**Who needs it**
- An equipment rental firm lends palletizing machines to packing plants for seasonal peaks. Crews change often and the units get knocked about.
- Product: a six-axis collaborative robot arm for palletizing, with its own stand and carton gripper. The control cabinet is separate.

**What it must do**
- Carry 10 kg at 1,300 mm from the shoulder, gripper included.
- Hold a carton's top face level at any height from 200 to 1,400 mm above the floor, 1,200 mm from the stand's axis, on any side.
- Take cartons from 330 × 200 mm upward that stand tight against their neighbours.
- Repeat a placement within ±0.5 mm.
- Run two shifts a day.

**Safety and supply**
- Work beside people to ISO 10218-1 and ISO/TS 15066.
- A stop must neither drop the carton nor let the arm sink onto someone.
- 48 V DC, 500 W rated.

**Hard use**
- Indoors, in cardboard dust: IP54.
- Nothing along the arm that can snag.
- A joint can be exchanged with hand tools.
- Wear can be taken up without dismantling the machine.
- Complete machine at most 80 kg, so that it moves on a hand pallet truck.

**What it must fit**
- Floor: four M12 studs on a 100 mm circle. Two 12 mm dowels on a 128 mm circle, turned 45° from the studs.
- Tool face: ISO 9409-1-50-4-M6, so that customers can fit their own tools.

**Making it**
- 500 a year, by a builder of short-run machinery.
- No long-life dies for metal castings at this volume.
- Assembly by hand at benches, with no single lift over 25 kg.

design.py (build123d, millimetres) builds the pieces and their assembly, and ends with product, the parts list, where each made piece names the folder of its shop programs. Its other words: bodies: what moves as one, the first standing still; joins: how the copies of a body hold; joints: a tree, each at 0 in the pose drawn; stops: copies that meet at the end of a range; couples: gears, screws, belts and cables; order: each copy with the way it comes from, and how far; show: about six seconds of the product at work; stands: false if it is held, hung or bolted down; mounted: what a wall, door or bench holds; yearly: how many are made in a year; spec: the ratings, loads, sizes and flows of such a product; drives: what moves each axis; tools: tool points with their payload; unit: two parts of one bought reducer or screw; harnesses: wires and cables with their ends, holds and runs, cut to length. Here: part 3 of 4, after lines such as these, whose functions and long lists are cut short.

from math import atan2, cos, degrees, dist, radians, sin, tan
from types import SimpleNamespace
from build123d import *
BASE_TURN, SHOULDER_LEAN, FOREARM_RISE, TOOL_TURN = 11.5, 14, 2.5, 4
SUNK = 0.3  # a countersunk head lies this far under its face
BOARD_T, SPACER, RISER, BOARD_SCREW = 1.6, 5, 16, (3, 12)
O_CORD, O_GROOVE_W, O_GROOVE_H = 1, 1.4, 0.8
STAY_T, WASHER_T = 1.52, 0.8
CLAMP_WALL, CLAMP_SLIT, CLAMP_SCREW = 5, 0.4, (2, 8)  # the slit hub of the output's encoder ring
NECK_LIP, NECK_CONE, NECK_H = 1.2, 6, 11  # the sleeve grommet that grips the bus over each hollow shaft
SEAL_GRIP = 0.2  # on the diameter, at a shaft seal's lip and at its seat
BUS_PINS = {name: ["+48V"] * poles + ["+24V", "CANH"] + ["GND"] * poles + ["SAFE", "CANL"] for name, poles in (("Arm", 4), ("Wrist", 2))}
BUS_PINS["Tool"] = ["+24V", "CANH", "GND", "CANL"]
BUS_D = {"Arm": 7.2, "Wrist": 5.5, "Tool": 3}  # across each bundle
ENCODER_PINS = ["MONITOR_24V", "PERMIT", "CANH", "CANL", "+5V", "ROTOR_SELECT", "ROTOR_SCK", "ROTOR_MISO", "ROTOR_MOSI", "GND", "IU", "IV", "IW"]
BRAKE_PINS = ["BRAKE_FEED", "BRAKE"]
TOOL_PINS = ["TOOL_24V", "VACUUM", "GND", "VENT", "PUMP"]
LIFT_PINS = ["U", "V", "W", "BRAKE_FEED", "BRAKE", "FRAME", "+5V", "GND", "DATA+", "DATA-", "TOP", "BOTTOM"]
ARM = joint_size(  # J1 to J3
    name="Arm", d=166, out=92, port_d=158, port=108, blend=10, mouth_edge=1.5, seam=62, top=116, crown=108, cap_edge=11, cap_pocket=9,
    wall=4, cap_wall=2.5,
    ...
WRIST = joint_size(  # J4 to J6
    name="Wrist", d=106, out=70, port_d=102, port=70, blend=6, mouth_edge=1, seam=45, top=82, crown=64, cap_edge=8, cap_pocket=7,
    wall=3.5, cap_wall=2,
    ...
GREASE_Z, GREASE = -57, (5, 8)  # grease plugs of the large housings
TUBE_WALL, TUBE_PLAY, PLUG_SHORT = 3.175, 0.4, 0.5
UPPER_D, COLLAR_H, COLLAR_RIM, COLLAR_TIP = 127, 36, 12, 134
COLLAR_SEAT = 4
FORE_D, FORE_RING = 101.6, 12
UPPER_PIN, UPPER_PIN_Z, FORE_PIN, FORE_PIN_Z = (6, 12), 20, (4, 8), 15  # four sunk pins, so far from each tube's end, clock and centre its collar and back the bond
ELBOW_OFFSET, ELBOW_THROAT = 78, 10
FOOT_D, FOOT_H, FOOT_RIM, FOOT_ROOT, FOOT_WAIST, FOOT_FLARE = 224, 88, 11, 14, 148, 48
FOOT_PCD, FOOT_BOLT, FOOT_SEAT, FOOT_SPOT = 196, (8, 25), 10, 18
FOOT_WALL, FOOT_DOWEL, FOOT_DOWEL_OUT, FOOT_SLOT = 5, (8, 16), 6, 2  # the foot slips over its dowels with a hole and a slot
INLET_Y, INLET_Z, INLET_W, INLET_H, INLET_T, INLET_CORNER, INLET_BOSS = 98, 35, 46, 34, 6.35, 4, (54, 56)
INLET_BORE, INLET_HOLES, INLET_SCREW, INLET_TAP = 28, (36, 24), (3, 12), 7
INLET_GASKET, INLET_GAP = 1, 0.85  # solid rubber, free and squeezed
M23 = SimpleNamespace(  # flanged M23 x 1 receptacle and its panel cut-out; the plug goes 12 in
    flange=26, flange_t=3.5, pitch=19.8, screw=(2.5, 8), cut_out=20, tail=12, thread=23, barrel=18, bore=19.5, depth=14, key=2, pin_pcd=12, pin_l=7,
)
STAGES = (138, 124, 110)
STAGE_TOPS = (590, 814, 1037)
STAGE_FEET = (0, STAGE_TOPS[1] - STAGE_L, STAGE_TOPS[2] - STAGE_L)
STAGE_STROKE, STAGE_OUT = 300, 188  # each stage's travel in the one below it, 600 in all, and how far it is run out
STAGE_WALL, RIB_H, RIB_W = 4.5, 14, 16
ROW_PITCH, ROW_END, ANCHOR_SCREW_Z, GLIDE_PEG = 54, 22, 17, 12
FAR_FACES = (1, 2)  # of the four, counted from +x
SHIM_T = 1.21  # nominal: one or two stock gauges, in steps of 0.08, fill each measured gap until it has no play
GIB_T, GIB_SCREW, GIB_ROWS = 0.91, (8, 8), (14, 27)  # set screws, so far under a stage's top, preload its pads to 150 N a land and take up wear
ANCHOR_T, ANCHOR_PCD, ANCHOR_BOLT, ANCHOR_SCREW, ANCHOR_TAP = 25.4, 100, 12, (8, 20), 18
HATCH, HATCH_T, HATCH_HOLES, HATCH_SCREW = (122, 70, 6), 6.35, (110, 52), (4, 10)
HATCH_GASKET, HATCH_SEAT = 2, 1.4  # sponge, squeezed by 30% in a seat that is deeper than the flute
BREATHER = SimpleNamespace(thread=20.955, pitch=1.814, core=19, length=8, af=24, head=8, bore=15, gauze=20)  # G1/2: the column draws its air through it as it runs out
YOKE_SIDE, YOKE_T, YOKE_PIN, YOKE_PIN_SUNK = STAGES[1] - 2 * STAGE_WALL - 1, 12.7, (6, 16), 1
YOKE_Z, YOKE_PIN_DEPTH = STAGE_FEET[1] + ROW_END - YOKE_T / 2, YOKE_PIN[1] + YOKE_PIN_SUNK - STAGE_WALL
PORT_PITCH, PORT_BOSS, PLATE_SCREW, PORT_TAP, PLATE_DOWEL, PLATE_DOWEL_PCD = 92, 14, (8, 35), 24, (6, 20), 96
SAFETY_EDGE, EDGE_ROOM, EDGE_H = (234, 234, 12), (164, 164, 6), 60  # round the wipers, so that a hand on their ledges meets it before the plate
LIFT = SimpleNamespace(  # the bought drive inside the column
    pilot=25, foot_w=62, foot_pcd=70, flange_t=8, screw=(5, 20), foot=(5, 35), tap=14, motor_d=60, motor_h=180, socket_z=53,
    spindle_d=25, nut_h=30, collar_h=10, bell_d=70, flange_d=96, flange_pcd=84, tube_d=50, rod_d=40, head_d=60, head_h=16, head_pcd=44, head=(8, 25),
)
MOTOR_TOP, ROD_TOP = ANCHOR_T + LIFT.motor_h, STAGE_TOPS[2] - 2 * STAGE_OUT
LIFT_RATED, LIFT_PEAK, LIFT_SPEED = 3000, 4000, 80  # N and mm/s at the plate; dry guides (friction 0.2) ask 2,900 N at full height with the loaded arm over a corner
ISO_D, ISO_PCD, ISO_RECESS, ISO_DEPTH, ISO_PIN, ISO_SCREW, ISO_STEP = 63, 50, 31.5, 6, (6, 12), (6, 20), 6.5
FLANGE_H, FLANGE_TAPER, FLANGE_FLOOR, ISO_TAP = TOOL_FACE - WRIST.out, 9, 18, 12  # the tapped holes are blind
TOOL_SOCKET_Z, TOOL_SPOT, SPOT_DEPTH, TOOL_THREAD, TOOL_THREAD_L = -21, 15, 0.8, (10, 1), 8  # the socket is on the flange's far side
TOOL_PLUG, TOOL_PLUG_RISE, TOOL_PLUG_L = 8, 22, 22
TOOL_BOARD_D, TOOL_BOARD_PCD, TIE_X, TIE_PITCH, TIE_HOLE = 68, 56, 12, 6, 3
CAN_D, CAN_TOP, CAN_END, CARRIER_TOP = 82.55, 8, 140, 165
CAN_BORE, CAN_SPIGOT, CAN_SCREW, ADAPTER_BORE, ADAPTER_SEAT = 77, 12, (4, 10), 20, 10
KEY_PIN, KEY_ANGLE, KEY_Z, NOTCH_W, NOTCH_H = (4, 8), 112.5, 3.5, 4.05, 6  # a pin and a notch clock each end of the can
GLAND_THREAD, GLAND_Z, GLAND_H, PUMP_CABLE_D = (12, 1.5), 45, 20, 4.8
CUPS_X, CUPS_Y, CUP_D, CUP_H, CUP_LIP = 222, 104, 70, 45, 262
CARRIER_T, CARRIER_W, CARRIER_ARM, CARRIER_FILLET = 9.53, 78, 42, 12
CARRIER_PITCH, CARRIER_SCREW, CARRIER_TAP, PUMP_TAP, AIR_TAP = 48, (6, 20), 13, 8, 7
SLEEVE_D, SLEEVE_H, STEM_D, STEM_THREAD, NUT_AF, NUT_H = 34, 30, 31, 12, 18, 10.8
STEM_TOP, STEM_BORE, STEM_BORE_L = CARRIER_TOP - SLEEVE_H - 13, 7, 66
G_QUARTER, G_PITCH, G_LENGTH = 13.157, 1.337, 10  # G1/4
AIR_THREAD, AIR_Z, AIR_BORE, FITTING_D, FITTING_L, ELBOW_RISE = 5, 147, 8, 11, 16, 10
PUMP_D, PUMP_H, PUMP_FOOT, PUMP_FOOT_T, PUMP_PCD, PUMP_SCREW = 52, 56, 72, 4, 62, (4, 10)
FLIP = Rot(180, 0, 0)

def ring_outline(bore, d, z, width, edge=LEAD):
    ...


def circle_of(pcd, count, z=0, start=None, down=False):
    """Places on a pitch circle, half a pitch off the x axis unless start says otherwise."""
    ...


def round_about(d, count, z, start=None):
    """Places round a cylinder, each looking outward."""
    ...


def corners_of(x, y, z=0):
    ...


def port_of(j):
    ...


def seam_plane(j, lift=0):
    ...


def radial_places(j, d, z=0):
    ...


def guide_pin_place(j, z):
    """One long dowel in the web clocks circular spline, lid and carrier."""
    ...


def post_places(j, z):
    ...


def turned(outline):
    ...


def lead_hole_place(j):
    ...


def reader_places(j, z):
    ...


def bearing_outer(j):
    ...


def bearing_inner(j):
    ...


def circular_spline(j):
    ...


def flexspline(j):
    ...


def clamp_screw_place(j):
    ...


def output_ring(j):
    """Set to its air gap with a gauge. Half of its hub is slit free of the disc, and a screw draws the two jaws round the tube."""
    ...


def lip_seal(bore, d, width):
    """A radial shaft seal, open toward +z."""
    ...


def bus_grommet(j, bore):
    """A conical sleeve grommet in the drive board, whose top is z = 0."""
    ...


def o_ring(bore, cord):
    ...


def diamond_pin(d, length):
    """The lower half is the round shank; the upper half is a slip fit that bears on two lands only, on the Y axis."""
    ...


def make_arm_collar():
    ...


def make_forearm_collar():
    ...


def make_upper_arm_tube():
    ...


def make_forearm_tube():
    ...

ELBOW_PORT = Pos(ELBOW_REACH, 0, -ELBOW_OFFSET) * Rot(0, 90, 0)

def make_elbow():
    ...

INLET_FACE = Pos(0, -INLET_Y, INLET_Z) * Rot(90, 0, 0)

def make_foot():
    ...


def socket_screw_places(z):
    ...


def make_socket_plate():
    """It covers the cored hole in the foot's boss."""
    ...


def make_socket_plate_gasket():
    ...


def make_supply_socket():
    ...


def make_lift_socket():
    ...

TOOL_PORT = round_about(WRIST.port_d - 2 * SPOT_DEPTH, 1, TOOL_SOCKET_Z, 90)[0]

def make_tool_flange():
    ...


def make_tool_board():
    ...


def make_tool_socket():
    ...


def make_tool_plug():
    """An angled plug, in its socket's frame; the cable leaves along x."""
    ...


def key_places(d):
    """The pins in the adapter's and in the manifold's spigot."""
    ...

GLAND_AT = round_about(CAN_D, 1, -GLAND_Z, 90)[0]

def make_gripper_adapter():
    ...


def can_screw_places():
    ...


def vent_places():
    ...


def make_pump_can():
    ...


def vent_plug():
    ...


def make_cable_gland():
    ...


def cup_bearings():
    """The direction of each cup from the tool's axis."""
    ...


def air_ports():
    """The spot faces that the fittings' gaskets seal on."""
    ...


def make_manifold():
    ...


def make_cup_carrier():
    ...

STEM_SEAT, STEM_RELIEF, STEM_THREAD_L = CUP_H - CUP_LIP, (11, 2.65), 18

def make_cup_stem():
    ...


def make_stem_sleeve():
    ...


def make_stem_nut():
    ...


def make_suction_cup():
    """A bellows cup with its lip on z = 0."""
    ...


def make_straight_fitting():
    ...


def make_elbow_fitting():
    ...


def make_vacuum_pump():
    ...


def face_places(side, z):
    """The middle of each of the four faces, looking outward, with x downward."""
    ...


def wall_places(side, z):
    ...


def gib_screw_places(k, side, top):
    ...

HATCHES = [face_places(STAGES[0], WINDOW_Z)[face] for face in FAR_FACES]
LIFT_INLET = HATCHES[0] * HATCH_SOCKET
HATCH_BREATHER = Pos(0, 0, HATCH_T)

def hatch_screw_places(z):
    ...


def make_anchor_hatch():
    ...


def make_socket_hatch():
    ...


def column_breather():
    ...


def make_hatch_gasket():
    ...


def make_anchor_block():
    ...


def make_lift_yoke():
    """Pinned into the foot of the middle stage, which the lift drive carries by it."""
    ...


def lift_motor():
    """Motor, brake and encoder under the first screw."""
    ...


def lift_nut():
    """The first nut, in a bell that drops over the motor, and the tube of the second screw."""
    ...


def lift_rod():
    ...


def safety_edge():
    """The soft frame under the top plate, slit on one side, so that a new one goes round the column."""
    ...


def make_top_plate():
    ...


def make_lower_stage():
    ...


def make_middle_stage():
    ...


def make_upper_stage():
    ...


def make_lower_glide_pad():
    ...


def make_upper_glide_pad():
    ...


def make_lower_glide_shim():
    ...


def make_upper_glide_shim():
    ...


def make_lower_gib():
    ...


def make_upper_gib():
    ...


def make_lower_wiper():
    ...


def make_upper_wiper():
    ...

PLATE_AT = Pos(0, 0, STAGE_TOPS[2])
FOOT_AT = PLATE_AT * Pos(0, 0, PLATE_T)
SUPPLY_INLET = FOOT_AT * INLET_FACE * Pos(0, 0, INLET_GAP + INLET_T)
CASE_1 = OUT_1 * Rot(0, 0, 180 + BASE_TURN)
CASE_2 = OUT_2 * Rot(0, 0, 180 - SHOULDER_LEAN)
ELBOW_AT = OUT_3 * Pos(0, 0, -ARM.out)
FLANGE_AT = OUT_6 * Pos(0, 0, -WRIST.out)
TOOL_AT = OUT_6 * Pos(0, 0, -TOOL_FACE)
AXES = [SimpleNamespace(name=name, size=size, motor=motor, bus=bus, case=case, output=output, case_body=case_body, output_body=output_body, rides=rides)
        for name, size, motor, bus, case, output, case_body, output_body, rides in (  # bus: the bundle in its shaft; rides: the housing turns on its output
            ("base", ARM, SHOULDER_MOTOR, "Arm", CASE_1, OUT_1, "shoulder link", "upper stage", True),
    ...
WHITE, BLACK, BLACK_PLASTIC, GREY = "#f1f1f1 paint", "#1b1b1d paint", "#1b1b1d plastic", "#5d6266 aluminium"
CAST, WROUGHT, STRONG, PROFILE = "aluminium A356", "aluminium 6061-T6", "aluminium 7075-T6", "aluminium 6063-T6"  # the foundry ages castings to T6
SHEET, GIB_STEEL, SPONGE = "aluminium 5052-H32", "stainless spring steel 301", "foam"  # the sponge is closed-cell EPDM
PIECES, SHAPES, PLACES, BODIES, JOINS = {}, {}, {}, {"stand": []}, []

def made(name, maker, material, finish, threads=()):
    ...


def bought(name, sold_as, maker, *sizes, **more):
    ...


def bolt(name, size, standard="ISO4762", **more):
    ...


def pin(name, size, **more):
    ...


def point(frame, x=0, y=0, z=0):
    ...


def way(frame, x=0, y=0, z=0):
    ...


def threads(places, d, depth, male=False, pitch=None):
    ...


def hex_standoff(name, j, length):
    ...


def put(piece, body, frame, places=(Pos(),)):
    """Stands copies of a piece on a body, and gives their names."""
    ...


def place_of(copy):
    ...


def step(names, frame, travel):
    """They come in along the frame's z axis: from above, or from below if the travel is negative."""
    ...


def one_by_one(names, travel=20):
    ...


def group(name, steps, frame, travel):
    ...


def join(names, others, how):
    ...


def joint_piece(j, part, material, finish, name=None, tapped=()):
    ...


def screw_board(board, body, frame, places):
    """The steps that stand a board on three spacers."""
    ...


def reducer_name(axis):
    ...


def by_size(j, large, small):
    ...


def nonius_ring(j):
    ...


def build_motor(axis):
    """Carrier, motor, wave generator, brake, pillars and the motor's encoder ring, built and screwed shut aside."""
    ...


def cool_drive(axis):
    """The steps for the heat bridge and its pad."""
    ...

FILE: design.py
def build_joint(axis):
    """One whole joint without its cap."""
    j, at, out, fixed, turns = axis.size, axis.case, axis.output, axis.case_body, axis.output_body
    n, steel = j.name, {"material": "bearing steel 100Cr6", "finish": "steel"}
    roller = f"crossed roller bearing {j.bearing_bore} x {j.bearing_d} x {j.bearing_w} with mounting holes, made to order"

    web_threads = [thread for pcd, count, d in ((j.outer_pcd, j.race_screws, j.outer[0]), (j.spline_pcd, j.splines, j.spline[0]))
                   for thread in threads(circle_of(pcd, count, j.web_back), d, j.web)]
    axis.housing = put(joint_piece(j, "housing", CAST, WHITE, tapped=web_threads), fixed, at)
    outer = put(bought(f"{n} output bearing outer ring", roller, bearing_outer, j, grams=by_size(j, 700, 240), **steel), fixed, at)
    inner = put(bought(f"{n} output bearing inner ring", roller, bearing_inner, j, grams=by_size(j, 560, 180), **steel,
                       threads=threads(circle_of(j.inner_pcd, j.race_screws, j.bearing_z, down=True), j.inner[0], j.bearing_w)), turns, out)
    outer_screws = put(bolt(f"{n} outer ring screw", j.outer), fixed, at, circle_of(j.outer_pcd, j.race_screws, j.bearing_z, down=True))
    seal = put(bought(f"{n} output seal", f"radial shaft seal {j.plug_d} x {j.seal_d} x {j.seal_w}, NBR, made to order", lip_seal, j.plug_d - SEAL_GRIP, j.seal_d, j.seal_w,
                      material="rubber NBR", finish="black rubber"), fixed, at * Pos(0, 0, j.seal_back - j.seal_w))
    axis.flange = put(joint_piece(j, "output flange", STRONG, "aluminium"), turns, out)
    tube = put(joint_piece(j, "cable tube", "alloy steel 42CrMo4", "steel"), turns, out)
    cup_pins = put(pin(f"{n} flexspline dowel", j.boss_pin), turns, out, circle_of(j.boss_pcd, 2, j.cup_z - j.boss_pin[1] / 2, 0))
    axis.cup = put(bought(f"{axis.motor[0]} flexspline", reducer_name(axis), flexspline, j, material="alloy steel 42CrMo4", finish="steel", grams=by_size(j, 250, 65),
                          threads=threads(circle_of(j.boss_pcd, j.bosses, j.cup_z, down=True), j.boss[0], j.boss_w)), turns, out)
    cup_screws = put(bolt(f"{n} flexspline screw", j.boss), turns, out, circle_of(j.boss_pcd, j.bosses, j.dish_z, down=True))
    inner_screws = put(bolt(f"{n} inner ring screw", j.inner), turns, out, circle_of(j.inner_pcd, j.race_screws, j.dish_z, down=True))
    guide = put(pin(f"{n} guide dowel", j.guide_pin), fixed, at * guide_pin_place(j, j.carrier_z + 3) * FLIP)
    spline = put(bought(f"{axis.motor[0]} circular spline", reducer_name(axis), circular_spline, j, material="ductile iron", finish="steel", grams=by_size(j, 1000, 300)), fixed, at)
    rings = put(bought(f"{n} reducer O-ring", f"ORING {j.web_bore}x{O_CORD}", o_ring, j.web_bore, O_CORD), fixed, at,
                [Pos(0, 0, j.web_back + O_GROOVE_H / 2), Pos(0, 0, j.lid_z - O_GROOVE_H / 2)])
    motor = build_motor(axis)
    spline_screws = put(bolt(f"{n} carrier screw", j.spline), fixed, at, circle_of(j.spline_pcd, j.splines, j.pillar_z))
    risers = put(hex_standoff(f"{n} board standoff", j, RISER), fixed, at, post_places(j, j.stay_top))
    axis.reader = put(joint_piece(j, "encoder board", "FR4", "green"), fixed, at * Pos(0, 0, j.reader_z))
    reader = screw_board(axis.reader, fixed, at, reader_places(j, j.stay_top))
    jaw = clamp_screw_place(j) * Pos(0, 0, -(CLAMP_SCREW[1] + CLAMP_SLIT) / 2)
    ring = put(bought(f"{n} output encoder ring", f"{nonius_ring(j)} with a slit clamp, bore {j.tube_tip}", output_ring, j,
                      material=WROUGHT, finish="dark grey plastic", grams=by_size(j, 20, 6), threads=threads([jaw], CLAMP_SCREW[0], CLAMP_WALL)), turns, at)
    clamp = put(bolt("Encoder clamp screw", CLAMP_SCREW), turns, at * clamp_screw_place(j))
    cooler = cool_drive(axis) if j is ARM else []
    axis.driver = put(joint_piece(j, "drive board", "FR4", "green"), fixed, at * Pos(0, 0, j.driver_z))
    axis.neck = put(bought(f"{n} grommet for the {axis.bus.lower()} bus", f"conical sleeve grommet for a {j.board_bore} mm hole, cut to grip {BUS_D[axis.bus]} mm", bus_grommet, j, BUS_D[axis.bus] - SEAL_GRIP,
                           material="rubber EPDM", finish="black rubber"), fixed, at * Pos(0, 0, j.post_z))
    axis.posts = put(hex_standoff(f"{n} cap standoff", j, j.post), fixed, at, post_places(j, j.post_z))
    liners = put(joint_piece(j, "cable liner", "PA6", "white plastic"), turns, out, [Pos(0, 0, j.tube_end), Pos(0, 0, j.dish_z) * FLIP])
    plugs = put(bolt("Grease plug", GREASE, "ISO10642", finish="blackened steel"), fixed, at, round_about(j.d - 2 * SUNK, 2, GREASE_Z)) if j is ARM else []

    for names, others, how in ((seal + guide, axis.housing, "press"), (tube + cup_pins, axis.flange, "press"), (liners, tube, "glue"), (ring, tube, "clamp"), (axis.neck, axis.driver, "press")):
        join(names, others, how)
    output = [{"put": axis.flange}, step(tube, at, 30), *one_by_one(liners), step(cup_pins, at, 20), step(axis.cup, at, 170), step(cup_screws, at, -45)]
    return [{"put": axis.housing}, step(outer + inner, at, -35), step(outer_screws, at, -40), step(seal, at, -10),
            *group(f"{axis.name} output", output, at, -190), step(inner_screws, at, -40), step(guide, at, 120),
            *group(f"{axis.name} spline", [{"put": spline}, step(rings[:1], at, -8), step(rings[1:], at, 8)], at, 150),
            *group(f"{axis.name} motor", motor, at, 140), step(spline_screws, at, 150), step(risers, at, 30), *reader, step(ring, at, 30), *one_by_one(clamp), *cooler,
            *group(f"{axis.name} drive", [{"put": axis.driver}, step(axis.neck, at, 10)], at, 20), step(axis.posts, at, 20), *one_by_one(plugs)]


def couple(j, body, socket, owner, black=False):
    """What closes a socket: the step for its dowel, and the steps for its screws and band."""
    dowels = put(pin(f"{j.name} dowel", j.dowel), body, socket * Pos(j.dowel_r, 0, -j.socket - j.dowel[1] / 2))
    screws = put(bolt(f"{j.name} radial screw", j.radial, "ISO10642"), body, socket, radial_places(j, j.neck_d - 2 * SUNK))
    piece = joint_piece(j, "band", "silicone", BLACK_PLASTIC, f"Black {j.name.lower()} band") if black else joint_piece(j, "band", "silicone", "#f1f1f1 plastic")
    cover = put(piece, body, socket * Pos(0, 0, -j.band_w))
    join(dowels + cover, owner, "press")  # the band is stretched on
    return [step(dowels, socket, 30)], [*one_by_one(screws), {"put": cover, "in_place": "opened"}]


def close_joint(axis):
    j, at, body = axis.size, axis.case, axis.case_body
    seal = put(joint_piece(j, "gasket", SPONGE, "black rubber"), body, at * seam_plane(j).location)
    cover = put(joint_piece(j, "cap", "PC-ABS", BLACK_PLASTIC), body, at)
    floor, d = j.post_top + j.cap_wall, j.post_thread
    washers = put(bought(f"{j.name} cap washer", f"self-retaining nylon sealing washer M{d}", turned, ring_outline(d, 2 * d, 0, WASHER_T, 0.1), material="PA6", finish=BLACK_PLASTIC),
                  body, at, post_places(j, floor))
    screws = put(bolt(f"{j.name} cap screw", (d, 8), finish="zinc steel"), body, at, post_places(j, floor + WASHER_T))
    join(seal, axis.housing, "glue")
    return [step(seal, at, 90), step(cover, at, 90), step(washers, at, 25), step(screws, at, 25)]


GLIDE_MAKERS = (("Lower", make_lower_glide_pad, make_lower_glide_shim, make_lower_gib, make_lower_wiper),
                ("Upper", make_upper_glide_pad, make_upper_glide_shim, make_upper_gib, make_upper_wiper))


def glide_row(k, body, owner, seats, gibs=()):
    """The steps that press four pads into a stage, each over a shim or a gib; the seats look into its wall."""
    (name, pad_maker, shim_maker, gib_maker, _), steps = GLIDE_MAKERS[k], []
    for face, seat in enumerate(seats):
        kind = (f"{name} gib", gib_maker, GIB_STEEL, "stainless steel") if face in gibs else (f"{name} glide shim", shim_maker, SHEET, "aluminium")
        backing = put(made(*kind), body, seat * Pos(0, 0, -SHIM_T))
        pad = put(made(f"{name} glide pad", pad_maker, "acetal (POM)", "white plastic"), body, seat * Pos(0, 0, -SHIM_T))
        join(pad, owner, "press")
        steps += [step(backing, seat, -8), step(pad, seat, -8)]
    return steps


def foot_row(k, body, owner):
    return glide_row(k - 1, body, owner, [at * FLIP for at in face_places(STAGES[k], STAGE_FEET[k] + ROW_END)])


def top_row(k, body, owner):
    return glide_row(k, body, owner, face_places(STAGES[k] - 2 * STAGE_WALL, STAGE_TOPS[k] - ROW_END), FAR_FACES)


def close_stage(k, body, owner):
    """The steps for the gib screws in the top of stage k, and its wiper."""
    (name, *_, maker), proud = GLIDE_MAKERS[k], GIB_SCREW[1] + GIB_T - SHIM_T - STAGE_WALL
    screws = put(bolt("Gib screw", GIB_SCREW, "ISO4026", finish="blackened steel"), body, Pos(), gib_screw_places(k, STAGES[k] + 2 * proud, STAGE_TOPS[k]))
    collar = put(made(f"{name} wiper", maker, "rubber NBR", "#dcdcdc plastic"), body, Pos(0, 0, STAGE_TOPS[k]))
    join(collar, owner, "glue")
    return [*one_by_one(screws), step(collar, Pos(), 480)]


def fit_socket(name, ratings, maker, body, at):
    """The steps that screw an M23 receptacle to its plate."""
    socket = put(bought(name, f"flanged panel socket M23 x 1 with its flange seal, IP65, {ratings}", maker, material="zinc", finish=BLACK, grams=35), body, at)
    screws = put(bolt("Socket screw", M23.screw, finish="blackened steel"), body, at, socket_screw_places(M23.flange_t))
    return [step(socket, at, 20), step(screws, at, 30)]

def close_hatches(body, owner):
    gaskets = put(made("Hatch gasket", make_hatch_gasket, SPONGE, "black rubber"), body, Pos(), [at * Pos(0, 0, -HATCH_SEAT) for at in HATCHES])
    wired, plain = (put(made(name, maker, WROUGHT, GREY), body, at) for name, maker, at in zip(("Socket hatch", "Anchor hatch"), (make_socket_hatch, make_anchor_hatch), HATCHES))
    socket = fit_socket("Lift socket", "12 poles, 60 V 8 A, with solder cups", make_lift_socket, body, LIFT_INLET)
    screws = put(bolt("Hatch screw", HATCH_SCREW, "ISO7380", finish="blackened steel"), body, Pos(), hatch_screw_places(HATCH_T))
    breather = put(bought("Column breather", "breather plug G1/2 with a 50 micron stainless gauze filter", column_breather, material="brass C360", finish="nickel",
                          threads=threads([Pos()], BREATHER.thread, BREATHER.length, True, BREATHER.pitch)), body, HATCHES[1] * HATCH_BREATHER)
    join(gaskets, owner, "glue")
    return [*one_by_one(gaskets), *group("socket hatch", [{"put": wired}, *socket], LIFT_INLET, 20), *one_by_one(plain + screws + breather)]


def build_column():
    """Each stage gets its top pads on the bench, and is lowered over the one that runs in it."""
    floor, s, bodies = Pos(), LIFT, ("stand", "middle stage", "upper stage")
    unit = (f"two-stage telescopic ball screw actuator, {2 * STAGE_STROKE} stroke, {LIFT_RATED} N ({LIFT_PEAK} N peak), {LIFT_SPEED} mm/s, "
            "with 48 V 400 W servo motor, encoder, spring-applied brake, limit switches and leads")
    block = put(made("Anchor block", make_anchor_block, WROUGHT, "aluminium"), bodies[0], floor)
    parts = (("Lift motor", lift_motor, 3050, threads(circle_of(s.foot_pcd, 4, ANCHOR_T, down=True), s.foot[0], s.flange_t)),
             ("Lift nut", lift_nut, 1300, threads(circle_of(s.flange_pcd, 4, YOKE_Z - STAGE_OUT), s.screw[0], s.flange_t)),
             ("Lift rod", lift_rod, 600, threads(circle_of(s.head_pcd, 4, ROD_TOP), s.head[0], s.tap)))
    drive = [put(bought(name, unit, maker, material=WROUGHT, finish="aluminium", grams=grams, threads=tapped), bodies[k], Pos(0, 0, k * STAGE_OUT))[0]
             for k, (name, maker, grams, tapped) in enumerate(parts)]
    foot_screws = put(bolt("Lift motor screw", s.foot, "ISO10642"), bodies[0], floor, circle_of(s.foot_pcd, 4, SUNK, down=True))
    stages = [put(made(name, maker, PROFILE, GREY), body, Pos(0, 0, z))
              for name, maker, body, z in zip(("Lower stage", "Middle stage", "Upper stage"), (make_lower_stage, make_middle_stage, make_upper_stage), bodies, STAGE_FEET)]
    lower, middle, upper = zip(range(3), bodies, stages)
    yoke = put(made("Lift yoke", make_lift_yoke, WROUGHT, "aluminium"), bodies[1], Pos(0, 0, YOKE_Z))
    yoke_screws = put(bolt("Lift yoke screw", s.screw), bodies[1], floor, circle_of(s.flange_pcd, 4, YOKE_Z + YOKE_T))
    pins = put(pin("Lift yoke pin", YOKE_PIN), bodies[1], floor, face_places(STAGES[1] - 2 * (YOKE_PIN_SUNK + YOKE_PIN[1]), STAGE_FEET[1] + ROW_END))
    anchor_screws = put(bolt("Anchor block screw", ANCHOR_SCREW, "ISO7380", finish="blackened steel"), bodies[0], floor, wall_places(STAGES[0], ANCHOR_SCREW_Z))
    join(pins, stages[1], "press")
    join(pins, yoke, "press")
    sliding = [{"put": stages[2]}, *foot_row(*upper), *group("padded middle stage", [{"put": stages[1]}, *top_row(*middle)], floor, 800)]
    return [{"put": block}, step(drive, floor, 20), step(foot_screws, floor, -40), step(yoke, floor, 800), step(yoke_screws, floor, 30),
            *group("sliding stages", sliding, floor, 800), *one_by_one(pins), *foot_row(*middle),
            *group("padded lower stage", [{"put": stages[0]}, *top_row(*lower)], floor, STAGE_TOPS[2] + 10), *one_by_one(anchor_screws, 30),
            *close_hatches(bodies[0], stages[0]), *close_stage(*lower), *close_stage(*middle)]


def build_stand():
    body, floor, steps = "upper stage", Pos(), build_column()
    plate_dowels = put(pin("Top plate dowel", PLATE_DOWEL), body, PLATE_AT, circle_of(PLATE_DOWEL_PCD, 2, -PLATE_DOWEL[1] / 2, 0))
    plate = put(made("Top plate", make_top_plate, "mild steel S235", "#2a2a2c paint"), body, PLATE_AT)
    edge = put(bought("Safety edge", f"pressure-sensitive edge to ISO 13856-2, soft hollow profile {EDGE_H} high as a slit frame {SAFETY_EDGE[0]} x {SAFETY_EDGE[1]}, two channels, IP65, self-adhesive, yields 15 mm below 140 N, with lead",
                      safety_edge, material="rubber EPDM", finish="black rubber", grams=700), body, PLATE_AT * Pos(0, 0, -EDGE_H))
    plate_screws = put(bolt("Top plate screw", PLATE_SCREW, "ISO10642"), body, FOOT_AT, corners_of(PORT_PITCH, PORT_PITCH, -SUNK))
    plate_screws += put(bolt("Lift rod screw", LIFT.head, "ISO10642"), body, FOOT_AT, circle_of(LIFT.head_pcd, 4, -SUNK))
    dowels = put(pin("Foot dowel", FOOT_DOWEL), body, FOOT_AT, circle_of(FOOT_PCD, 2, FOOT_DOWEL_OUT - FOOT_DOWEL[1], 0))
    foot = put(made("Foot", make_foot, CAST, WHITE, threads([INLET_FACE * at for at in corners_of(*INLET_HOLES)], INLET_SCREW[0], INLET_TAP)), body, FOOT_AT)
    inlet = FOOT_AT * INLET_FACE
    seal = put(made("Socket plate gasket", make_socket_plate_gasket, "rubber EPDM", "black rubber"), body, inlet)
    cover = put(made("Socket plate", make_socket_plate, WROUGHT, "#1b1b1d aluminium"), body, inlet * Pos(0, 0, INLET_GAP))
    cover_screws = put(bolt("Supply socket screw", INLET_SCREW, finish="blackened steel"), body, SUPPLY_INLET, corners_of(*INLET_HOLES))
    socket = fit_socket("Supply socket", "6 poles, 60 V 30 A, with potted leads, four to each power contact", make_supply_socket, body, SUPPLY_INLET)
    bolts = put(bolt("Foot screw", FOOT_BOLT, finish="zinc steel"), body, FOOT_AT, circle_of(FOOT_PCD, 4, FOOT_SEAT))
    join(dowels, plate, "press")
    join(edge, plate, "glue")
    join(plate_dowels, ["Upper stage-1"], "press")
    return foot, steps + [step(plate_dowels, floor, 20), *group("edged plate", [{"put": plate}, step(edge, floor, -80)], floor, 20), step(plate_screws, floor, 40), step(dowels, floor, 20), step(foot, floor, 20), step(bolts, floor, 30),
                          step(seal, inlet, 20), step(cover, inlet, 20), step(cover_screws, inlet, 20), *socket]


def build_tube(name, body, tube, collar, seat, near, far, peg, pegs):
    """A tube with a collar bonded to each end and pinned while the epoxy is wet, plugged into the socket near."""
    collars = put(collar, body, Pos(), [near, far])
    pipe = put(tube, body, near * Pos(0, 0, seat))
    steps = [{"put": pipe}]
    for copy, end in zip(collars, (near, far)):
        pins = put(peg, body, end * Pos(0, 0, seat), pegs)
        join(pins, [copy], "press")
        steps += [step([copy], end, -45), *one_by_one(pins)]
    join(collars, pipe, "glue")
    return group(name, steps, near, 30)


def build_tool_flange():
    body, floor, port = "tool", FLANGE_FLOOR - FLANGE_H, FLANGE_AT * TOOL_PORT
    flange = put(made("Tool flange", make_tool_flange, WROUGHT, "aluminium"), body, FLANGE_AT)
    socket = put(bought("Tool socket", "M8 panel socket, 5 poles, IP67, with its seal and leads", make_tool_socket, material="brass C360", finish="nickel", grams=6,
                        threads=threads([Pos()], TOOL_THREAD[0], TOOL_THREAD_L, True, TOOL_THREAD[1])), body, port)
    board = put(made("Tool board", make_tool_board, "FR4", "green"), body, FLANGE_AT * Pos(0, 0, floor + SPACER))
    return flange, [{"put": flange}, step(socket, port, 20), *screw_board(board, body, FLANGE_AT, circle_of(TOOL_BOARD_PCD, 3, floor))]


def build_gripper():
    body, at, top, brass = "tool", TOOL_AT, CAN_SPIGOT - CAN_END, {"material": "brass C360", "finish": "nickel", "threads": threads([Pos()], AIR_THREAD, 4, True)}
    cups = lambda z: corners_of(CUPS_X, CUPS_Y, z)
    adapter = put(made("Gripper adapter", make_gripper_adapter, WROUGHT, "aluminium"), body, at)
    dowels = put(bought("Gripper dowel", "diamond locating pin 6 x 12, head 5.97, with a p6 press-in shank", diamond_pin, *ISO_PIN, material="bearing steel 100Cr6", finish="steel"),
                 body, at * Pos(ISO_PCD / 2, 0, -ISO_PIN[1] / 2))
    screws = put(bolt("Gripper screw", ISO_SCREW), body, at, circle_of(ISO_PCD, 4, -ADAPTER_SEAT, down=True))
    plug = put(bought("Pump plug", "M8 snap-in plug, angled, 5 poles", make_tool_plug, material="PA6", finish=BLACK_PLASTIC, grams=8), body, FLANGE_AT * TOOL_PORT)
    keys = put(pin("Pump can pin", KEY_PIN), body, at, key_places(CAN_D - 2 * KEY_PIN[1]))
    can = put(made("Pump can", make_pump_can, WROUGHT, WHITE), body, at)
    gland = put(bought("Pump cable gland", "cable gland M12 x 1.5 for cables of 3 to 6.5 mm", make_cable_gland, material="PA6", finish=BLACK_PLASTIC,
                       threads=threads([Pos()], GLAND_THREAD[0], 6, True, GLAND_THREAD[1])), body, at * GLAND_AT)
    vents = put(bought("Vent plug", f"breather plug M{AIR_THREAD} with a sintered 40 micron filter", vent_plug, **brass), body, at, vent_places())
    can_screws = put(bolt("Pump can screw", CAN_SCREW, "ISO7380"), body, at, can_screw_places())
    manifold = put(made("Manifold", make_manifold, WROUGHT, "#1b1b1d aluminium"), body, at)
    ring = put(bought("Pump O-ring", "ORING 12x1.5", o_ring, 12, 1.5), body, at * Pos(0, 0, top + 0.6))
    pump = put(bought("Vacuum pump", "diaphragm vacuum pump 24 V 12 W, manifold mount, with filter, check valve, vacuum switch and a vent valve that is shut without current; motor and valve each have their own return lead", make_vacuum_pump,
                      material="PPS-GF40", finish="dark grey plastic", grams=260), body, at * Pos(0, 0, top))
    pump_screws = put(bolt("Pump screw", PUMP_SCREW), body, at, circle_of(PUMP_PCD, 4, top + PUMP_FOOT_T))
    fittings = put(bought("Straight fitting", "push-in fitting M5 for 4 mm hose", make_straight_fitting, grams=5, **brass), body, at, air_ports())
    carrier = put(made("Cup carrier", make_cup_carrier, WROUGHT, "#1b1b1d aluminium"), body, at * Pos(0, 0, -CARRIER_TOP - CARRIER_T))
    carrier_screws = put(bolt("Cup carrier screw", CARRIER_SCREW), body, at, circle_of(CARRIER_PITCH, 4, -CARRIER_TOP - CARRIER_T, 0, down=True))
    stem_threads = threads([Pos(0, 0, -STEM_TOP)], STEM_THREAD, STEM_THREAD_L, True) + threads([Pos(0, 0, STEM_SEAT)], G_QUARTER, G_LENGTH, True, G_PITCH)
    stems = put(made("Cup stem", make_cup_stem, WROUGHT, "#1b1b1d aluminium", stem_threads), body, at, cups(0))
    sleeves = put(made("Stem sleeve", make_stem_sleeve, WROUGHT, "#1b1b1d aluminium"), body, at, cups(-CARRIER_TOP))
    nuts = put(bought("Stem nut", f"ISO4032 M{STEM_THREAD}", make_stem_nut), body, at, cups(SLEEVE_H - CARRIER_TOP))
    elbows = put(bought("Elbow fitting", "push-in swivel elbow M5 for 4 mm hose", make_elbow_fitting, grams=9, **brass), body, at,
                 [p * Rot(0, 0, angle) for p, angle in zip(cups(-STEM_TOP), cup_bearings())])
    suckers = put(bought("Suction cup", f"bellows suction cup {CUP_D}, polyurethane, G1/4", make_suction_cup, material="TPU", finish="#1467d8 plastic", grams=40,
                         threads=threads([Pos(0, 0, CUP_H)], G_QUARTER, 14, pitch=G_PITCH)), body, at, cups(-CUP_LIP))
    join(dowels + keys[:1], adapter, "press")
    join(keys[1:], manifold, "press")
    join(plug, ["Tool socket-1"], "press")  # it snaps in over a bead
    head = [{"put": manifold}, *one_by_one(keys[1:]), step(ring, at, 10), step(pump, at, 20), step(pump_screws, at, 60), *one_by_one(fittings), step(carrier, at, -20), step(carrier_screws, at, -25),
            step(stems, at, -70), step(sleeves, at, 50), step(nuts, at, 20), step(elbows, at, 10), step(suckers, at, -15), step(can, at, 80), *one_by_one(can_screws[4:] + gland + vents)]
    return [*group("adapter", [{"put": adapter}, step(dowels, at, 15), *one_by_one(keys[:1])], at, -20), step(screws, at, -35),
            *group("gripper", head, at, -45), *one_by_one(can_screws[:4] + plug)]


def build_robot():
    foot, order = build_stand()
    joints = [build_joint(axis) for axis in AXES]
    ports = [axis.case * port_of(axis.size) for axis in AXES]
    elbow = put(made("Elbow", make_elbow, CAST, BLACK), "forearm", ELBOW_AT)
    flange, flange_steps = build_tool_flange()
    foot_pin, foot_shut = couple(ARM, "upper stage", FOOT_AT * Pos(0, 0, FOOT_H), foot)
    pins, shuts = zip(*(couple(axis.size, axis.case_body, port, axis.housing) for axis, port in zip(AXES, ports)))
    elbow_pin, elbow_shut = couple(ARM, "forearm", ELBOW_AT, elbow, black=True)
    fore_pin, fore_shut = couple(WRIST, "forearm", ELBOW_AT * ELBOW_PORT, elbow, black=True)
    flange_pin, flange_shut = couple(WRIST, "tool", FLANGE_AT, flange)
    upper = build_tube("upper arm tube", "upper arm", made("Upper arm tube", make_upper_arm_tube, WROUGHT, WHITE), made("Arm collar", make_arm_collar, WROUGHT, BLACK),
                       COLLAR_SEAT, ports[1], ports[2], pin("Upper arm pin", UPPER_PIN, finish=BLACK), round_about(UPPER_D - 2 * TUBE_WALL - 1, 4, UPPER_PIN_Z))
    fore = build_tube("forearm tube", "forearm", made("Forearm tube", make_forearm_tube, WROUGHT, WHITE), made("Forearm collar", make_forearm_collar, WROUGHT, WHITE),
                      FORE_RING, ELBOW_AT * ELBOW_PORT, ports[3], pin("Forearm pin", FORE_PIN, finish=WHITE), round_about(FORE_D - 2 * FORE_PIN[1], 4, FORE_PIN_Z))
    order += foot_pin + group("base joint", joints[0], CASE_1, 30) + foot_shut
    order += pins[0] + group("shoulder joint", joints[1], CASE_2, 30) + shuts[0]
    order += pins[1] + upper + shuts[1]
    order += group("elbow joint", joints[2] + pins[2], ports[2], -30) + shuts[2]
    order += group("elbow bend", [{"put": elbow}] + elbow_pin + fore_pin, ELBOW_AT, -30) + elbow_shut + fore + fore_shut
    for k in (3, 4, 5):
        order += group(f"{AXES[k].name} joint", joints[k] + pins[k], ports[k], -30) + shuts[k]
    order += group("tool flange", flange_steps + flange_pin, FLANGE_AT, -30) + flange_shut
    return order + [s for axis in AXES for s in close_joint(axis)] + build_gripper()


ORDER = build_robot()

# Electrics. No mains enters the robot. The controller's cabinet is left out, with its earthed supplies, fuses, braking resistor and the lift's servo drive
#   +48V, 20 A     motors only; 40 A for two seconds; slow 20 A fuse. Cabinet > Supply socket > J1 of the base's drive board, and from each J2 to the next J1, on four AWG20 a pole
#   +48V_WRIST     the same rail behind the 10 A fuse F1 of the elbow's board, from its J6 to the three wrists, on two AWG20 a pole
#   SAFE, 24 V     2.2 A, 3 A fuse, AWG24. It alone feeds the brake coils and, through a 12 V regulator on each board, the gate drivers; the motors cannot feed it
#   +24V, 1.1 A    2 A fuse, AWG24; battery-backed, and no stop cuts it. Logic, encoders and gripper: a stopped arm keeps its carton and goes on counting its turns
#   +5V, 0.3 A     step-down converter on each board, from +24V, for its encoder and the 3.3 V regulator
#   +3V3, 0.1 A    controller, CAN transceiver and current amplifiers
#   CAN            twisted in the bus harnesses; each node has a crystal; 120 ohms end it on the tool board
#   Stop button    two channels in the cabinet: after a braking ramp one opens +48V and the other SAFE, which blocks every bridge and lets every brake close, the lift's too
#   Release        a hold-to-run key on the cabinet feeds SAFE with +48V open, and one chosen brake lifts while its shorted motor damps the move
#   Each motor     three half bridges of its joint's drive board, J3, by "<axis> motor"
#   Each brake     0.75 A fuse and low-side switch of that board, J4, by "<axis> brake"; a 33 V clamp across the coil closes it in 30 ms
#   Both encoders  two iC-MU150 on the joint's encoder board, which goes to J5 of the drive board by "<axis> encoders"; the turn is stored in their EEPROM whenever the brake closes
#   Second channel the drive reads the rotor's encoder. A monitor on the encoder board, with its own fuse, supply and CAN node, reads the joint's encoder and the phase currents.
#                  Each checks speed, place and torque, and the other's values; the monitor's PERMIT holds the switch through which SAFE reaches that joint's brake and gate drivers
#   Vacuum pump    J2 of the tool board behind a 1 A fuse, by "tool socket" and "pump"; it runs only while PUMP is pulled low, holds until VENT is, and VACUUM reports the grip
#   Safety edge    its lead hangs with the cable to the foot; the cabinet ramps the lift to a stop when the edge trips, or when a joint's drive or monitor reports a stop or falls silent
#   Lift           motor (7.5 A), brake, encoder and limit switches go by "lift" to the Lift socket on the rear hatch; the cabinet's cable to the foot hangs in a loop for the stroke

COLOURS = {"+48V": "red", "+24V": "brown", "TOOL_24V": "brown", "SAFE": "orange", "+5V": "red", "GND": "black", "CANH": "yellow", "CANL": "green", "U": "blue", "V": "white", "W": "orange",
           "BRAKE": "grey", "BRAKE_FEED": "red", "ROTOR_SCK": "violet", "ROTOR_MOSI": "white", "ROTOR_MISO": "grey", "ROTOR_SELECT": "blue", "MONITOR_24V": "brown", "PERMIT": "pink",
           "IU": "blue", "IV": "white", "IW": "orange", "VACUUM": "white", "VENT": "blue", "PUMP": "grey",
           "FRAME": "green-yellow", "DATA+": "yellow", "DATA-": "green", "TOP": "brown", "BOTTOM": "violet"}
BUS_AMPS = {"+48V": (5, 4.5, 3.5, 4.5, 3.5, 1.8, 0), "GND": (5, 4.5, 3.5, 4.5, 3.5, 2.2, 0.6),  # a wire, from the foot outward
            "+24V": (1.1, 1.05, 0.95, 0.85, 0.8, 0.7, 0.6), "SAFE": (2.2, 1.75, 1.3, 0.8, 0.55, 0.3, 0)}
BUS_CUTS = ((305, 65), (55, 320, 65), (55, 650, 55), (65, 840, 31), (42, 230, 31), (42, 230, 31), (42, 165, 44))
LEAD_CUTS = {"Arm": (85, 60, 28), "Wrist": (95, 55, 28)}  # motor, brake, encoders
SOCKET_CUT, PUMP_CUTS, HOSE_CUT, LIFT_CUT = 27, (68, 68), 65, 135


def plug_on(board, ref, **more):
    return {"board": board, "ref": ref, **more}


def leads_of(copy, at, pitch):
    """A unit's own wires, which leave along the z axis of at, in a row along its y axis."""
    return {"on": copy, "by": "lead", "at": point(at), "out": way(at, z=1), "row": way(at, y=1), "pitch": pitch}


def socket_tail(copy, at, by, count):
    """The wires at the back of an M23 receptacle."""
    back = at * Pos(0, 0, -M23.tail)
    return {"on": copy, "by": by, "at": point(back), "out": way(back, z=-1), "pins": {str(k): point(back * p) for k, p in enumerate(circle_of(M23.pin_pcd, count), 1)}}


def harness(name, after, start, end, via, wires, holds=None, **run):
    return {"name": name, "after": after, "ends": {"a": start, "b": end}, "holds": holds or {}, "runs": [{"via": ["a", *via, "b"], **run}], "wires": wires}


def pin_to_pin(nets, size, amps):
    return [[net, f"a.{k}", f"b.{k}", f"{size} {COLOURS[net]}", amps] for k, net in enumerate(nets, 1)]


def joint_harnesses(axis):
    j, at, board, (motor, brake, encoders) = axis.size, axis.case, axis.driver[0], LEAD_CUTS[axis.size.name]
    flat, hole, large = j.board_w / 2, lead_hole_place(j), j is ARM
    coil = at * hole * Pos(0, 0, (j.carrier_bore - 2 - j.carrier_d) / 2)
    magnet = at * round_about(j.brake_d, 1, j.brake_top - 3, 168)[0]
    motor_way = [(-flat - 19, -5, j.brake_z), (-flat - 21, -13, j.reader_z)] if large else [(-flat - 8, -3, j.brake_z), (-flat - 8, -10, j.post_z + 10), (-flat, -10, j.post_z + 24)]
    brake_way = [(-flat - 7, j.brake_plug + 2, j.driver_z), (-flat, j.brake_plug, j.post_z + 15)]
    parts = (("motor", leads_of(axis.stator[0], coil, 3 if large else 1.75), "J3", motor, motor_way, pin_to_pin("UVW", *(("AWG12 PTFE", 19) if large else ("AWG22 silicone", 3.5)))),
             ("brake", leads_of(axis.brake[0], magnet, 1.5), "J4", brake, brake_way, pin_to_pin(BRAKE_PINS, "AWG26 silicone", 0.5)),
             ("encoders", plug_on(axis.reader[0], "J1"), "J5", encoders, [(-flat - 7, j.reader_plug, j.driver_z - 2)], pin_to_pin(ENCODER_PINS, "AWG30 silicone", 0.15)))
    return [harness(f"{axis.name} {name}", board, start, plug_on(board, ref, fitted_in_place=name == "motor"), [cut, *(point(at, *p) for p in spots)], wires) for name, start, ref, cut, spots, wires in parts]


def through_shaft(axis, x, y):
    """From under the output flange up the cable tube to the grommet, which keeps the twist from the plug, and over toward x, y."""
    j = axis.size
    hold = {"by": axis.neck[0], "at": point(axis.case, z=j.post_z + (NECK_CONE + NECK_H) / 2), "along": way(axis.case, z=1)}
    return hold, [point(axis.case, x / 2, y / 2, j.top - j.cap_wall - 5)], [point(axis.case, z=z) for z in (j.dish_z - 6, 0)]


def to_port(axis, side):
    """From a bus plug over to a tie on a cap standoff, and from there past the boards' flats down to the side port."""
    j, post = axis.size, 0 if side > 0 else 3
    tie = axis.case * Pos(post_places(j, j.post_z + 14)[post].position) * Pos((j.post_af + BUS_D[j.name]) / 2 + 0.8, 0, 0)
    hold = {"tie": axis.posts[post], "at": point(tie), "along": way(tie, z=1), "after": f"@{axis.name} joint"}
    over = [point(axis.case, 0.43 * j.board_w, side * 0.28 * j.board_w, j.top - j.cap_wall - 5)]
    return hold, over, [point(axis.case, 0.58 * j.board_w, side * 0.35 * j.board_w, j.reader_z), point(axis.case, 0.65 * j.port, side * 0.2 * j.port, 0.3 * j.brake_z)]


def bus_wire(k, kind, net):
    size = "AWG26" if "CAN" in net else "AWG20" if net in ("+48V", "GND") and kind != "Tool" else "AWG24"
    return f"{size} silicone {COLOURS[net]}", BUS_AMPS[net][k] if net in BUS_AMPS else 0.05


def bus_harness(k):
    """The bus from what lies before joint k to that joint; the last goes to the tool board. Its crimped contacts pass the shafts, and get their housing after."""
    last, this = (AXES[n] if 0 <= n < len(AXES) else None for n in (k - 1, k))
    alike, cuts, holds = "the lead from the side port is tied to the standoff beside its own socket", iter(BUS_CUTS[k]), {}
    via, fitted, kind = [next(cuts)], f"@{this.name} joint" if this else "@tool flange", this.size.name if this else "Tool"
    source = kind if this else "Wrist"
    branch = bool(last) and last.size.name != source
    if not last:
        start = socket_tail("Supply socket-1", SUPPLY_INLET, "lead", len(BUS_PINS[kind]))
        via += [point(FOOT_AT, 0, -25, INLET_Z + 8)]
    elif last.rides:
        start, (holds["out"], over, port) = plug_on(last.driver[0], "J2", keyed=alike), to_port(last, -1)
        via += [*over, "out", next(cuts), *port]
    else:
        ref = "J6" if branch else "J2"
        start, (holds["neck"], over, shaft) = plug_on(last.driver[0], ref, keyed=alike, after=fitted, fitted_in_place=True), through_shaft(last, *last.size.bus_plugs[ref])
        via += [*over, "neck", next(cuts), *shaft[::-1]] + [point(ELBOW_AT, 20, 0, 20 - ELBOW_OFFSET), point(ELBOW_AT * ELBOW_PORT)] * branch
    if not this:
        board, high = place_of("Tool board-1"), BOARD_T + BUS_D[kind] / 2 + 0.2
        end, holds["in"] = plug_on("Tool board-1", "J1", out=way(board, x=1)), {"tie": "Tool board-1", "at": point(board, TIE_X, 0, high), "along": way(board, x=1)}
        via += ["in", next(cuts), point(board, TIE_X + 10, -8, high + 2)]
    elif this.rides:
        end, (holds["neck"], over, shaft) = plug_on(this.driver[0], "J1", keyed=alike, after=fitted, fitted_in_place=True), through_shaft(this, *this.size.bus_plugs["J1"])
        via += [*shaft, "neck", next(cuts), *over]
    else:
        end, (holds["in"], over, port) = plug_on(this.driver[0], "J1", keyed=alike), to_port(this, 1)
        via += [*port[::-1], "in", next(cuts), *over]
    if "neck" in holds:
        holds["neck"]["after"] = fitted
    wires = [[f"+48V_WRIST>{net}" if branch and net == "+48V" else net, f"a.{BUS_PINS[source].index(net) + BUS_PINS[kind][:n].count(net) + 1}", f"b.{n + 1}", *bus_wire(k, kind, net)]
             for n, net in enumerate(BUS_PINS[kind])]
    after = "Supply socket-1" if not last else "Tool board-1" if not this else fitted
    return harness(f"bus to {this.name if this else 'tool'}", after, start, end, via, wires, holds, cover="twisted")


def gripper_harnesses():
    pump_top, port, gland = CAN_SPIGOT - CAN_END + PUMP_H, FLANGE_AT * TOOL_PORT, TOOL_AT * GLAND_AT
    socket = harness("tool socket", "Tool board-1", leads_of("Tool socket-1", port * Pos(0, 0, -TOOL_THREAD_L) * FLIP, 1.25), plug_on("Tool board-1", "J2", fitted_in_place=True),
                     [SOCKET_CUT, point(port, -3, 3, -24)], pin_to_pin(TOOL_PINS, "AWG26 silicone", 0.5))
    plug = {"on": "Tool socket-1", "drawn": "Pump plug-1", "by": f"M8 {len(TOOL_PINS)}", "at": point(port, TOOL_PLUG_L, 0, TOOL_PLUG_RISE), "out": way(port, x=1), "fitted_in_place": True}
    pump = {"name": "pump", "after": "Pump plug-1", "ends": {"a": plug, "b": leads_of("Vacuum pump-1", TOOL_AT * Pos(0, -5, pump_top), 1.5)},
            "holds": {"gland": {"by": "Pump cable gland-1", "at": point(gland, z=7), "along": way(gland, z=1)}},
            "runs": [["a", PUMP_CUTS[0], point(gland, -15, 0, 2 * GLAND_H), "gland", PUMP_CUTS[1], "b"]],
            "cables": [{"kind": f"{len(TOOL_PINS)}x0.25 cable", "d": PUMP_CABLE_D, "from": "a", "to": "b", "cores": [[net, str(k), str(k), COLOURS[net], 0.5] for k, net in enumerate(TOOL_PINS, 1)]}]}
    hoses = []
    for k in range(1, len(cup_bearings()) + 1):
        mouths = {"a": (f"Straight fitting-{k}", Pos(0, 0, FITTING_L)), "b": (f"Elbow fitting-{k}", Pos(-FITTING_L, 0, ELBOW_RISE) * Rot(0, -90, 0))}
        ends = {key: {"on": copy, "by": "fitting", "at": point(place_of(copy) * at), "out": way(place_of(copy) * at, z=1)} for key, (copy, at) in mouths.items()}
        hoses.append({"name": f"hose {k}", "after": f"Elbow fitting-{k}", "ends": ends, "runs": [["a", HOSE_CUT, "b"]],
                      "cables": [{"kind": "black PU hose 4x2.5", "d": 4, "from": "a", "to": "b"}]})
    return [socket, pump, *hoses]


def lift_harness():
    """The drive's own leads loop in the corner between the hatches, clear of the ratchet's way, so that their hatch can be laid aside."""
    z = LIFT.socket_z
    outlet, loop = round_about(LIFT.motor_d, 1, z, 170)[0], [point(at) for d, angle in ((110, 160), (130, 135), (90, 110)) for at in circle_of(d, 1, z, angle)]
    wires = pin_to_pin(LIFT_PINS, "AWG18 silicone", 7.5)[:3] + pin_to_pin(LIFT_PINS, "AWG26 silicone", 0.3)[3:]
    return harness("lift", "@padded lower stage", leads_of("Lift motor-1", outlet, 2.4), socket_tail("Lift socket-1", LIFT_INLET, "solder", len(LIFT_PINS)), [LIFT_CUT, *loop], wires, cover="twisted")


HARNESSES = [lift_harness()] + [h for axis in AXES for h in joint_harnesses(axis)] + [bus_harness(k) for k in range(len(BUS_CUTS))] + gripper_harnesses()

# The lift's two stages run out together, so the plate moves twice as far and as fast as "lift" says, with half its force
LIFT_RANGE = [-STAGE_OUT, STAGE_STROKE - STAGE_OUT]
LIFT_STAGES = (("lift", "stand", "middle stage", ["Lift nut-1", "Lift motor-1"]), ("lift top", "middle stage", "upper stage", ["Lift rod-1", "Lift nut-1"]))
LIFT_JOINTS = [{"name": name, "type": "slide", "on": on, "moves": moves, "at": [0, 0, top - ROW_END], "axis": [0, 0, 1], "range": LIFT_RANGE}
               for (name, on, moves, _), top in zip(LIFT_STAGES, STAGE_TOPS)]
ELBOW_STRAIGHT, ELBOW_FOLD = FOREARM_RISE - SHOULDER_LEAN - 90, 160


def axis_joints(axis):
    """A turn each way, but the elbow only folds as far as the wrist clears the shoulder. The controller keeps the links off each other and off the plate."""
    travel = [ELBOW_STRAIGHT - ELBOW_FOLD, ELBOW_STRAIGHT + ELBOW_FOLD] if axis.name == "elbow" else [-360, 360]
    on, moves = (axis.output_body, axis.case_body) if axis.rides else (axis.case_body, axis.output_body)
    j, along, spins = axis.size, way(axis.case, z=1), f"{axis.name} rotor"
    return [{"name": axis.name, "type": "hinge", "on": on, "moves": moves, "at": point(axis.case, z=j.bearing_z + j.bearing_w / 2), "axis": along, "range": travel},
            {"name": spins, "type": "hinge", "on": axis.case_body, "moves": spins, "at": point(axis.case), "axis": along}]


def reach_to(lift, base, shoulder, elbow, turn, seconds, tilt=0):
    return {"move": {"lift": lift, "base": base, "shoulder": shoulder, "elbow": elbow, "wrist 1": shoulder + elbow, "wrist 2": tilt, "wrist 3": turn}, "seconds": seconds}


def copies(piece):
    shape = SHAPES[piece]()
    return [at * shape for at in PLACES[piece]]


if __name__ == "__main__":
    assembly = Compound(children=[
        *copies("Anchor block"),  # Anchor block
        *copies("Lift motor"),  # Lift motor
        *copies("Lift nut"),  # Lift nut
        *copies("Lift rod"),  # Lift rod
        *copies("Lift motor screw"),  # Lift motor screw
        *copies("Lower stage"),  # Lower stage
        *copies("Middle stage"),  # Middle stage
        *copies("Upper stage"),  # Upper stage
        *copies("Lift yoke"),  # Lift yoke
        *copies("Lift yoke screw"),  # Lift yoke screw
        *copies("Lift yoke pin"),  # Lift yoke pin
        *copies("Anchor block screw"),  # Anchor block screw
        *copies("Upper glide shim"),  # Upper glide shim
        *copies("Upper glide pad"),  # Upper glide pad
        *copies("Upper gib"),  # Upper gib
        *copies("Lower glide shim"),  # Lower glide shim
        *copies("Lower glide pad"),  # Lower glide pad
        *copies("Lower gib"),  # Lower gib
        *copies("Hatch gasket"),  # Hatch gasket
        *copies("Socket hatch"),  # Socket hatch
        *copies("Anchor hatch"),  # Anchor hatch
        *copies("Lift socket"),  # Lift socket
        *copies("Socket screw"),  # Socket screw
        *copies("Hatch screw"),  # Hatch screw
        *copies("Column breather"),  # Column breather
        *copies("Gib screw"),  # Gib screw
        *copies("Lower wiper"),  # Lower wiper
        *copies("Upper wiper"),  # Upper wiper
        *copies("Top plate dowel"),  # Top plate dowel
        *copies("Top plate"),  # Top plate
        *copies("Safety edge"),  # Safety edge
        *copies("Top plate screw"),  # Top plate screw
        *copies("Lift rod screw"),  # Lift rod screw
        *copies("Foot dowel"),  # Foot dowel
        *copies("Foot"),  # Foot
        *copies("Socket plate gasket"),  # Socket plate gasket
        *copies("Socket plate"),  # Socket plate
        *copies("Supply socket screw"),  # Supply socket screw
        *copies("Supply socket"),  # Supply socket
        *copies("Foot screw"),  # Foot screw
        *copies("Arm housing"),  # Arm housing
        *copies("Arm output bearing outer ring"),  # Arm output bearing outer ring
        *copies("Arm output bearing inner ring"),  # Arm output bearing inner ring
        *copies("Arm outer ring screw"),  # Arm outer ring screw
        *copies("Arm output seal"),  # Arm output seal
        *copies("Arm output flange"),  # Arm output flange
        *copies("Arm cable tube"),  # Arm cable tube
        *copies("Arm flexspline dowel"),  # Arm flexspline dowel
        *copies("Shoulder flexspline"),  # Shoulder flexspline
        *copies("Arm flexspline screw"),  # Arm flexspline screw
        *copies("Arm inner ring screw"),  # Arm inner ring screw
        *copies("Arm guide dowel"),  # Arm guide dowel
        *copies("Shoulder circular spline"),  # Shoulder circular spline
        *copies("Arm reducer O-ring"),  # Arm reducer O-ring
        *copies("Arm motor carrier"),  # Arm motor carrier
        *copies("Arm lead bush"),  # Arm lead bush
        *copies("Shoulder stator"),  # Shoulder stator
        *copies("Arm wave spring"),  # Arm wave spring
        *copies("Arm rotor shaft"),  # Arm rotor shaft
        *copies("Shoulder rotor"),  # Shoulder rotor
        *copies("Arm ball bearing inner ring"),  # Arm ball bearing inner ring
        *copies("Arm ball bearing outer ring"),  # Arm ball bearing outer ring
        *copies("Arm tail seal"),  # Arm tail seal
        *copies("Arm tail bearing outer ring"),  # Arm tail bearing outer ring
        *copies("Arm tail bearing inner ring"),  # Arm tail bearing inner ring
        *copies("Arm motor lid"),  # Arm motor lid
        *copies("Arm shaft seal"),  # Arm shaft seal
        *copies("Arm lid screw"),  # Arm lid screw
        *copies("Shoulder wave generator"),  # Shoulder wave generator
        *copies("Arm wave generator screw"),  # Arm wave generator screw
        *copies("Arm brake hub"),  # Arm brake hub
        *copies("Arm hub set screw"),  # Arm hub set screw
        *copies("Arm brake body"),  # Arm brake body
        *copies("Arm brake disc"),  # Arm brake disc
        *copies("Arm motor encoder ring"),  # Arm motor encoder ring
        *copies("Arm pillar"),  # Arm pillar

        *copies("Arm pillar stay"),  # Arm pillar stay
        *copies("Arm brake screw"),  # Arm brake screw
        *copies("Arm carrier screw"),  # Arm carrier screw
        *copies("Arm board standoff"),  # Arm board standoff
        *copies("Arm encoder board"),  # Arm encoder board
        *copies("Board spacer"),  # Board spacer
        *copies("Board screw"),  # Board screw
        *copies("Arm output encoder ring"),  # Arm output encoder ring
        *copies("Encoder clamp screw"),  # Encoder clamp screw
        *copies("Heat bridge"),  # Heat bridge
        *copies("Heat bridge screw"),  # Heat bridge screw
        *copies("Thermal pad"),  # Thermal pad
        *copies("Arm drive board"),  # Arm drive board
        *copies("Arm grommet for the arm bus"),  # Arm grommet for the arm bus
        *copies("Arm cap standoff"),  # Arm cap standoff
        *copies("Arm cable liner"),  # Arm cable liner
        *copies("Grease plug"),  # Grease plug
        *copies("Elbow flexspline"),  # Elbow flexspline
        *copies("Elbow circular spline"),  # Elbow circular spline
        *copies("Elbow stator"),  # Elbow stator
        *copies("Elbow rotor"),  # Elbow rotor
        *copies("Elbow wave generator"),  # Elbow wave generator
        *copies("Elbow brake hub"),  # Elbow brake hub
        *copies("Elbow brake body"),  # Elbow brake body
        *copies("Elbow brake disc"),  # Elbow brake disc
        *copies("Arm grommet for the wrist bus"),  # Arm grommet for the wrist bus
        *copies("Wrist housing"),  # Wrist housing
        *copies("Wrist output bearing outer ring"),  # Wrist output bearing outer ring
        *copies("Wrist output bearing inner ring"),  # Wrist output bearing inner ring
        *copies("Wrist outer ring screw"),  # Wrist outer ring screw
        *copies("Wrist output seal"),  # Wrist output seal
        *copies("Wrist output flange"),  # Wrist output flange
        *copies("Wrist cable tube"),  # Wrist cable tube
        *copies("Wrist flexspline dowel"),  # Wrist flexspline dowel
        *copies("Wrist flexspline"),  # Wrist flexspline
        *copies("Wrist flexspline screw"),  # Wrist flexspline screw
        *copies("Wrist inner ring screw"),  # Wrist inner ring screw
        *copies("Wrist guide dowel"),  # Wrist guide dowel
        *copies("Wrist circular spline"),  # Wrist circular spline
        *copies("Wrist reducer O-ring"),  # Wrist reducer O-ring
        *copies("Wrist motor carrier"),  # Wrist motor carrier
        *copies("Wrist lead bush"),  # Wrist lead bush
        *copies("Wrist stator"),  # Wrist stator
        *copies("Wrist wave spring"),  # Wrist wave spring
        *copies("Wrist rotor shaft"),  # Wrist rotor shaft
        *copies("Wrist rotor"),  # Wrist rotor
        *copies("Wrist ball bearing inner ring"),  # Wrist ball bearing inner ring
        *copies("Wrist ball bearing outer ring"),  # Wrist ball bearing outer ring
        *copies("Wrist tail seal"),  # Wrist tail seal
        *copies("Wrist tail bearing outer ring"),  # Wrist tail bearing outer ring
        *copies("Wrist tail bearing inner ring"),  # Wrist tail bearing inner ring
        *copies("Wrist motor lid"),  # Wrist motor lid
        *copies("Wrist shaft seal"),  # Wrist shaft seal
        *copies("Wrist lid screw"),  # Wrist lid screw
        *copies("Wrist wave generator"),  # Wrist wave generator
        *copies("Wrist wave generator screw"),  # Wrist wave generator screw
        *copies("Wrist brake hub"),  # Wrist brake hub
        *copies("Wrist hub set screw"),  # Wrist hub set screw
        *copies("Wrist brake body"),  # Wrist brake body
        *copies("Wrist brake disc"),  # Wrist brake disc
        *copies("Wrist motor encoder ring"),  # Wrist motor encoder ring
        *copies("Wrist pillar"),  # Wrist pillar
        *copies("Wrist pillar stay"),  # Wrist pillar stay
        *copies("Wrist brake screw"),  # Wrist brake screw
        *copies("Wrist carrier screw"),  # Wrist carrier screw
        *copies("Wrist board standoff"),  # Wrist board standoff
        *copies("Wrist encoder board"),  # Wrist encoder board
        *copies("Wrist output encoder ring"),  # Wrist output encoder ring
        *copies("Wrist drive board"),  # Wrist drive board
        *copies("Wrist grommet for the wrist bus"),  # Wrist grommet for the wrist bus
        *copies("Wrist cap standoff"),  # Wrist cap standoff
        *copies("Wrist cable liner"),  # Wrist cable liner
        *copies("Wrist grommet for the tool bus"),  # Wrist grommet for the tool bus
        *copies("Elbow"),  # Elbow
        *copies("Tool flange"),  # Tool flange
        *copies("Tool socket"),  # Tool socket
        *copies("Tool board"),  # Tool board
        *copies("Arm dowel"),  # Arm dowel
        *copies("Arm radial screw"),  # Arm radial screw
        *copies("Arm band"),  # Arm band
        *copies("Wrist dowel"),  # Wrist dowel
        *copies("Wrist radial screw"),  # Wrist radial screw
        *copies("Wrist band"),  # Wrist band
        *copies("Black arm band"),  # Black arm band
        *copies("Black wrist band"),  # Black wrist band
        *copies("Arm collar"),  # Arm collar
        *copies("Upper arm tube"),  # Upper arm tube
        *copies("Upper arm pin"),  # Upper arm pin
        *copies("Forearm collar"),  # Forearm collar
        *copies("Forearm tube"),  # Forearm tube
        *copies("Forearm pin"),  # Forearm pin
        *copies("Arm gasket"),  # Arm gasket
        *copies("Arm cap"),  # Arm cap
        *copies("Arm cap washer"),  # Arm cap washer
        *copies("Arm cap screw"),  # Arm cap screw
        *copies("Wrist gasket"),  # Wrist gasket
        *copies("Wrist cap"),  # Wrist cap
        *copies("Wrist cap washer"),  # Wrist cap washer
        *copies("Wrist cap screw"),  # Wrist cap screw
        *copies("Gripper adapter"),  # Gripper adapter
        *copies("Gripper dowel"),  # Gripper dowel
        *copies("Gripper screw"),  # Gripper screw
        *copies("Pump plug"),  # Pump plug
        *copies("Pump can pin"),  # Pump can pin
        *copies("Pump can"),  # Pump can
        *copies("Pump cable gland"),  # Pump cable gland
        *copies("Vent plug"),  # Vent plug
        *copies("Pump can screw"),  # Pump can screw
        *copies("Manifold"),  # Manifold
        *copies("Pump O-ring"),  # Pump O-ring
        *copies("Vacuum pump"),  # Vacuum pump
        *copies("Pump screw"),  # Pump screw
        *copies("Straight fitting"),  # Straight fitting
        *copies("Cup carrier"),  # Cup carrier
        *copies("Cup carrier screw"),  # Cup carrier screw
        *copies("Cup stem"),  # Cup stem
        *copies("Stem sleeve"),  # Stem sleeve
        *copies("Stem nut"),  # Stem nut
        *copies("Elbow fitting"),  # Elbow fitting
        *copies("Suction cup"),  # Suction cup
    ])
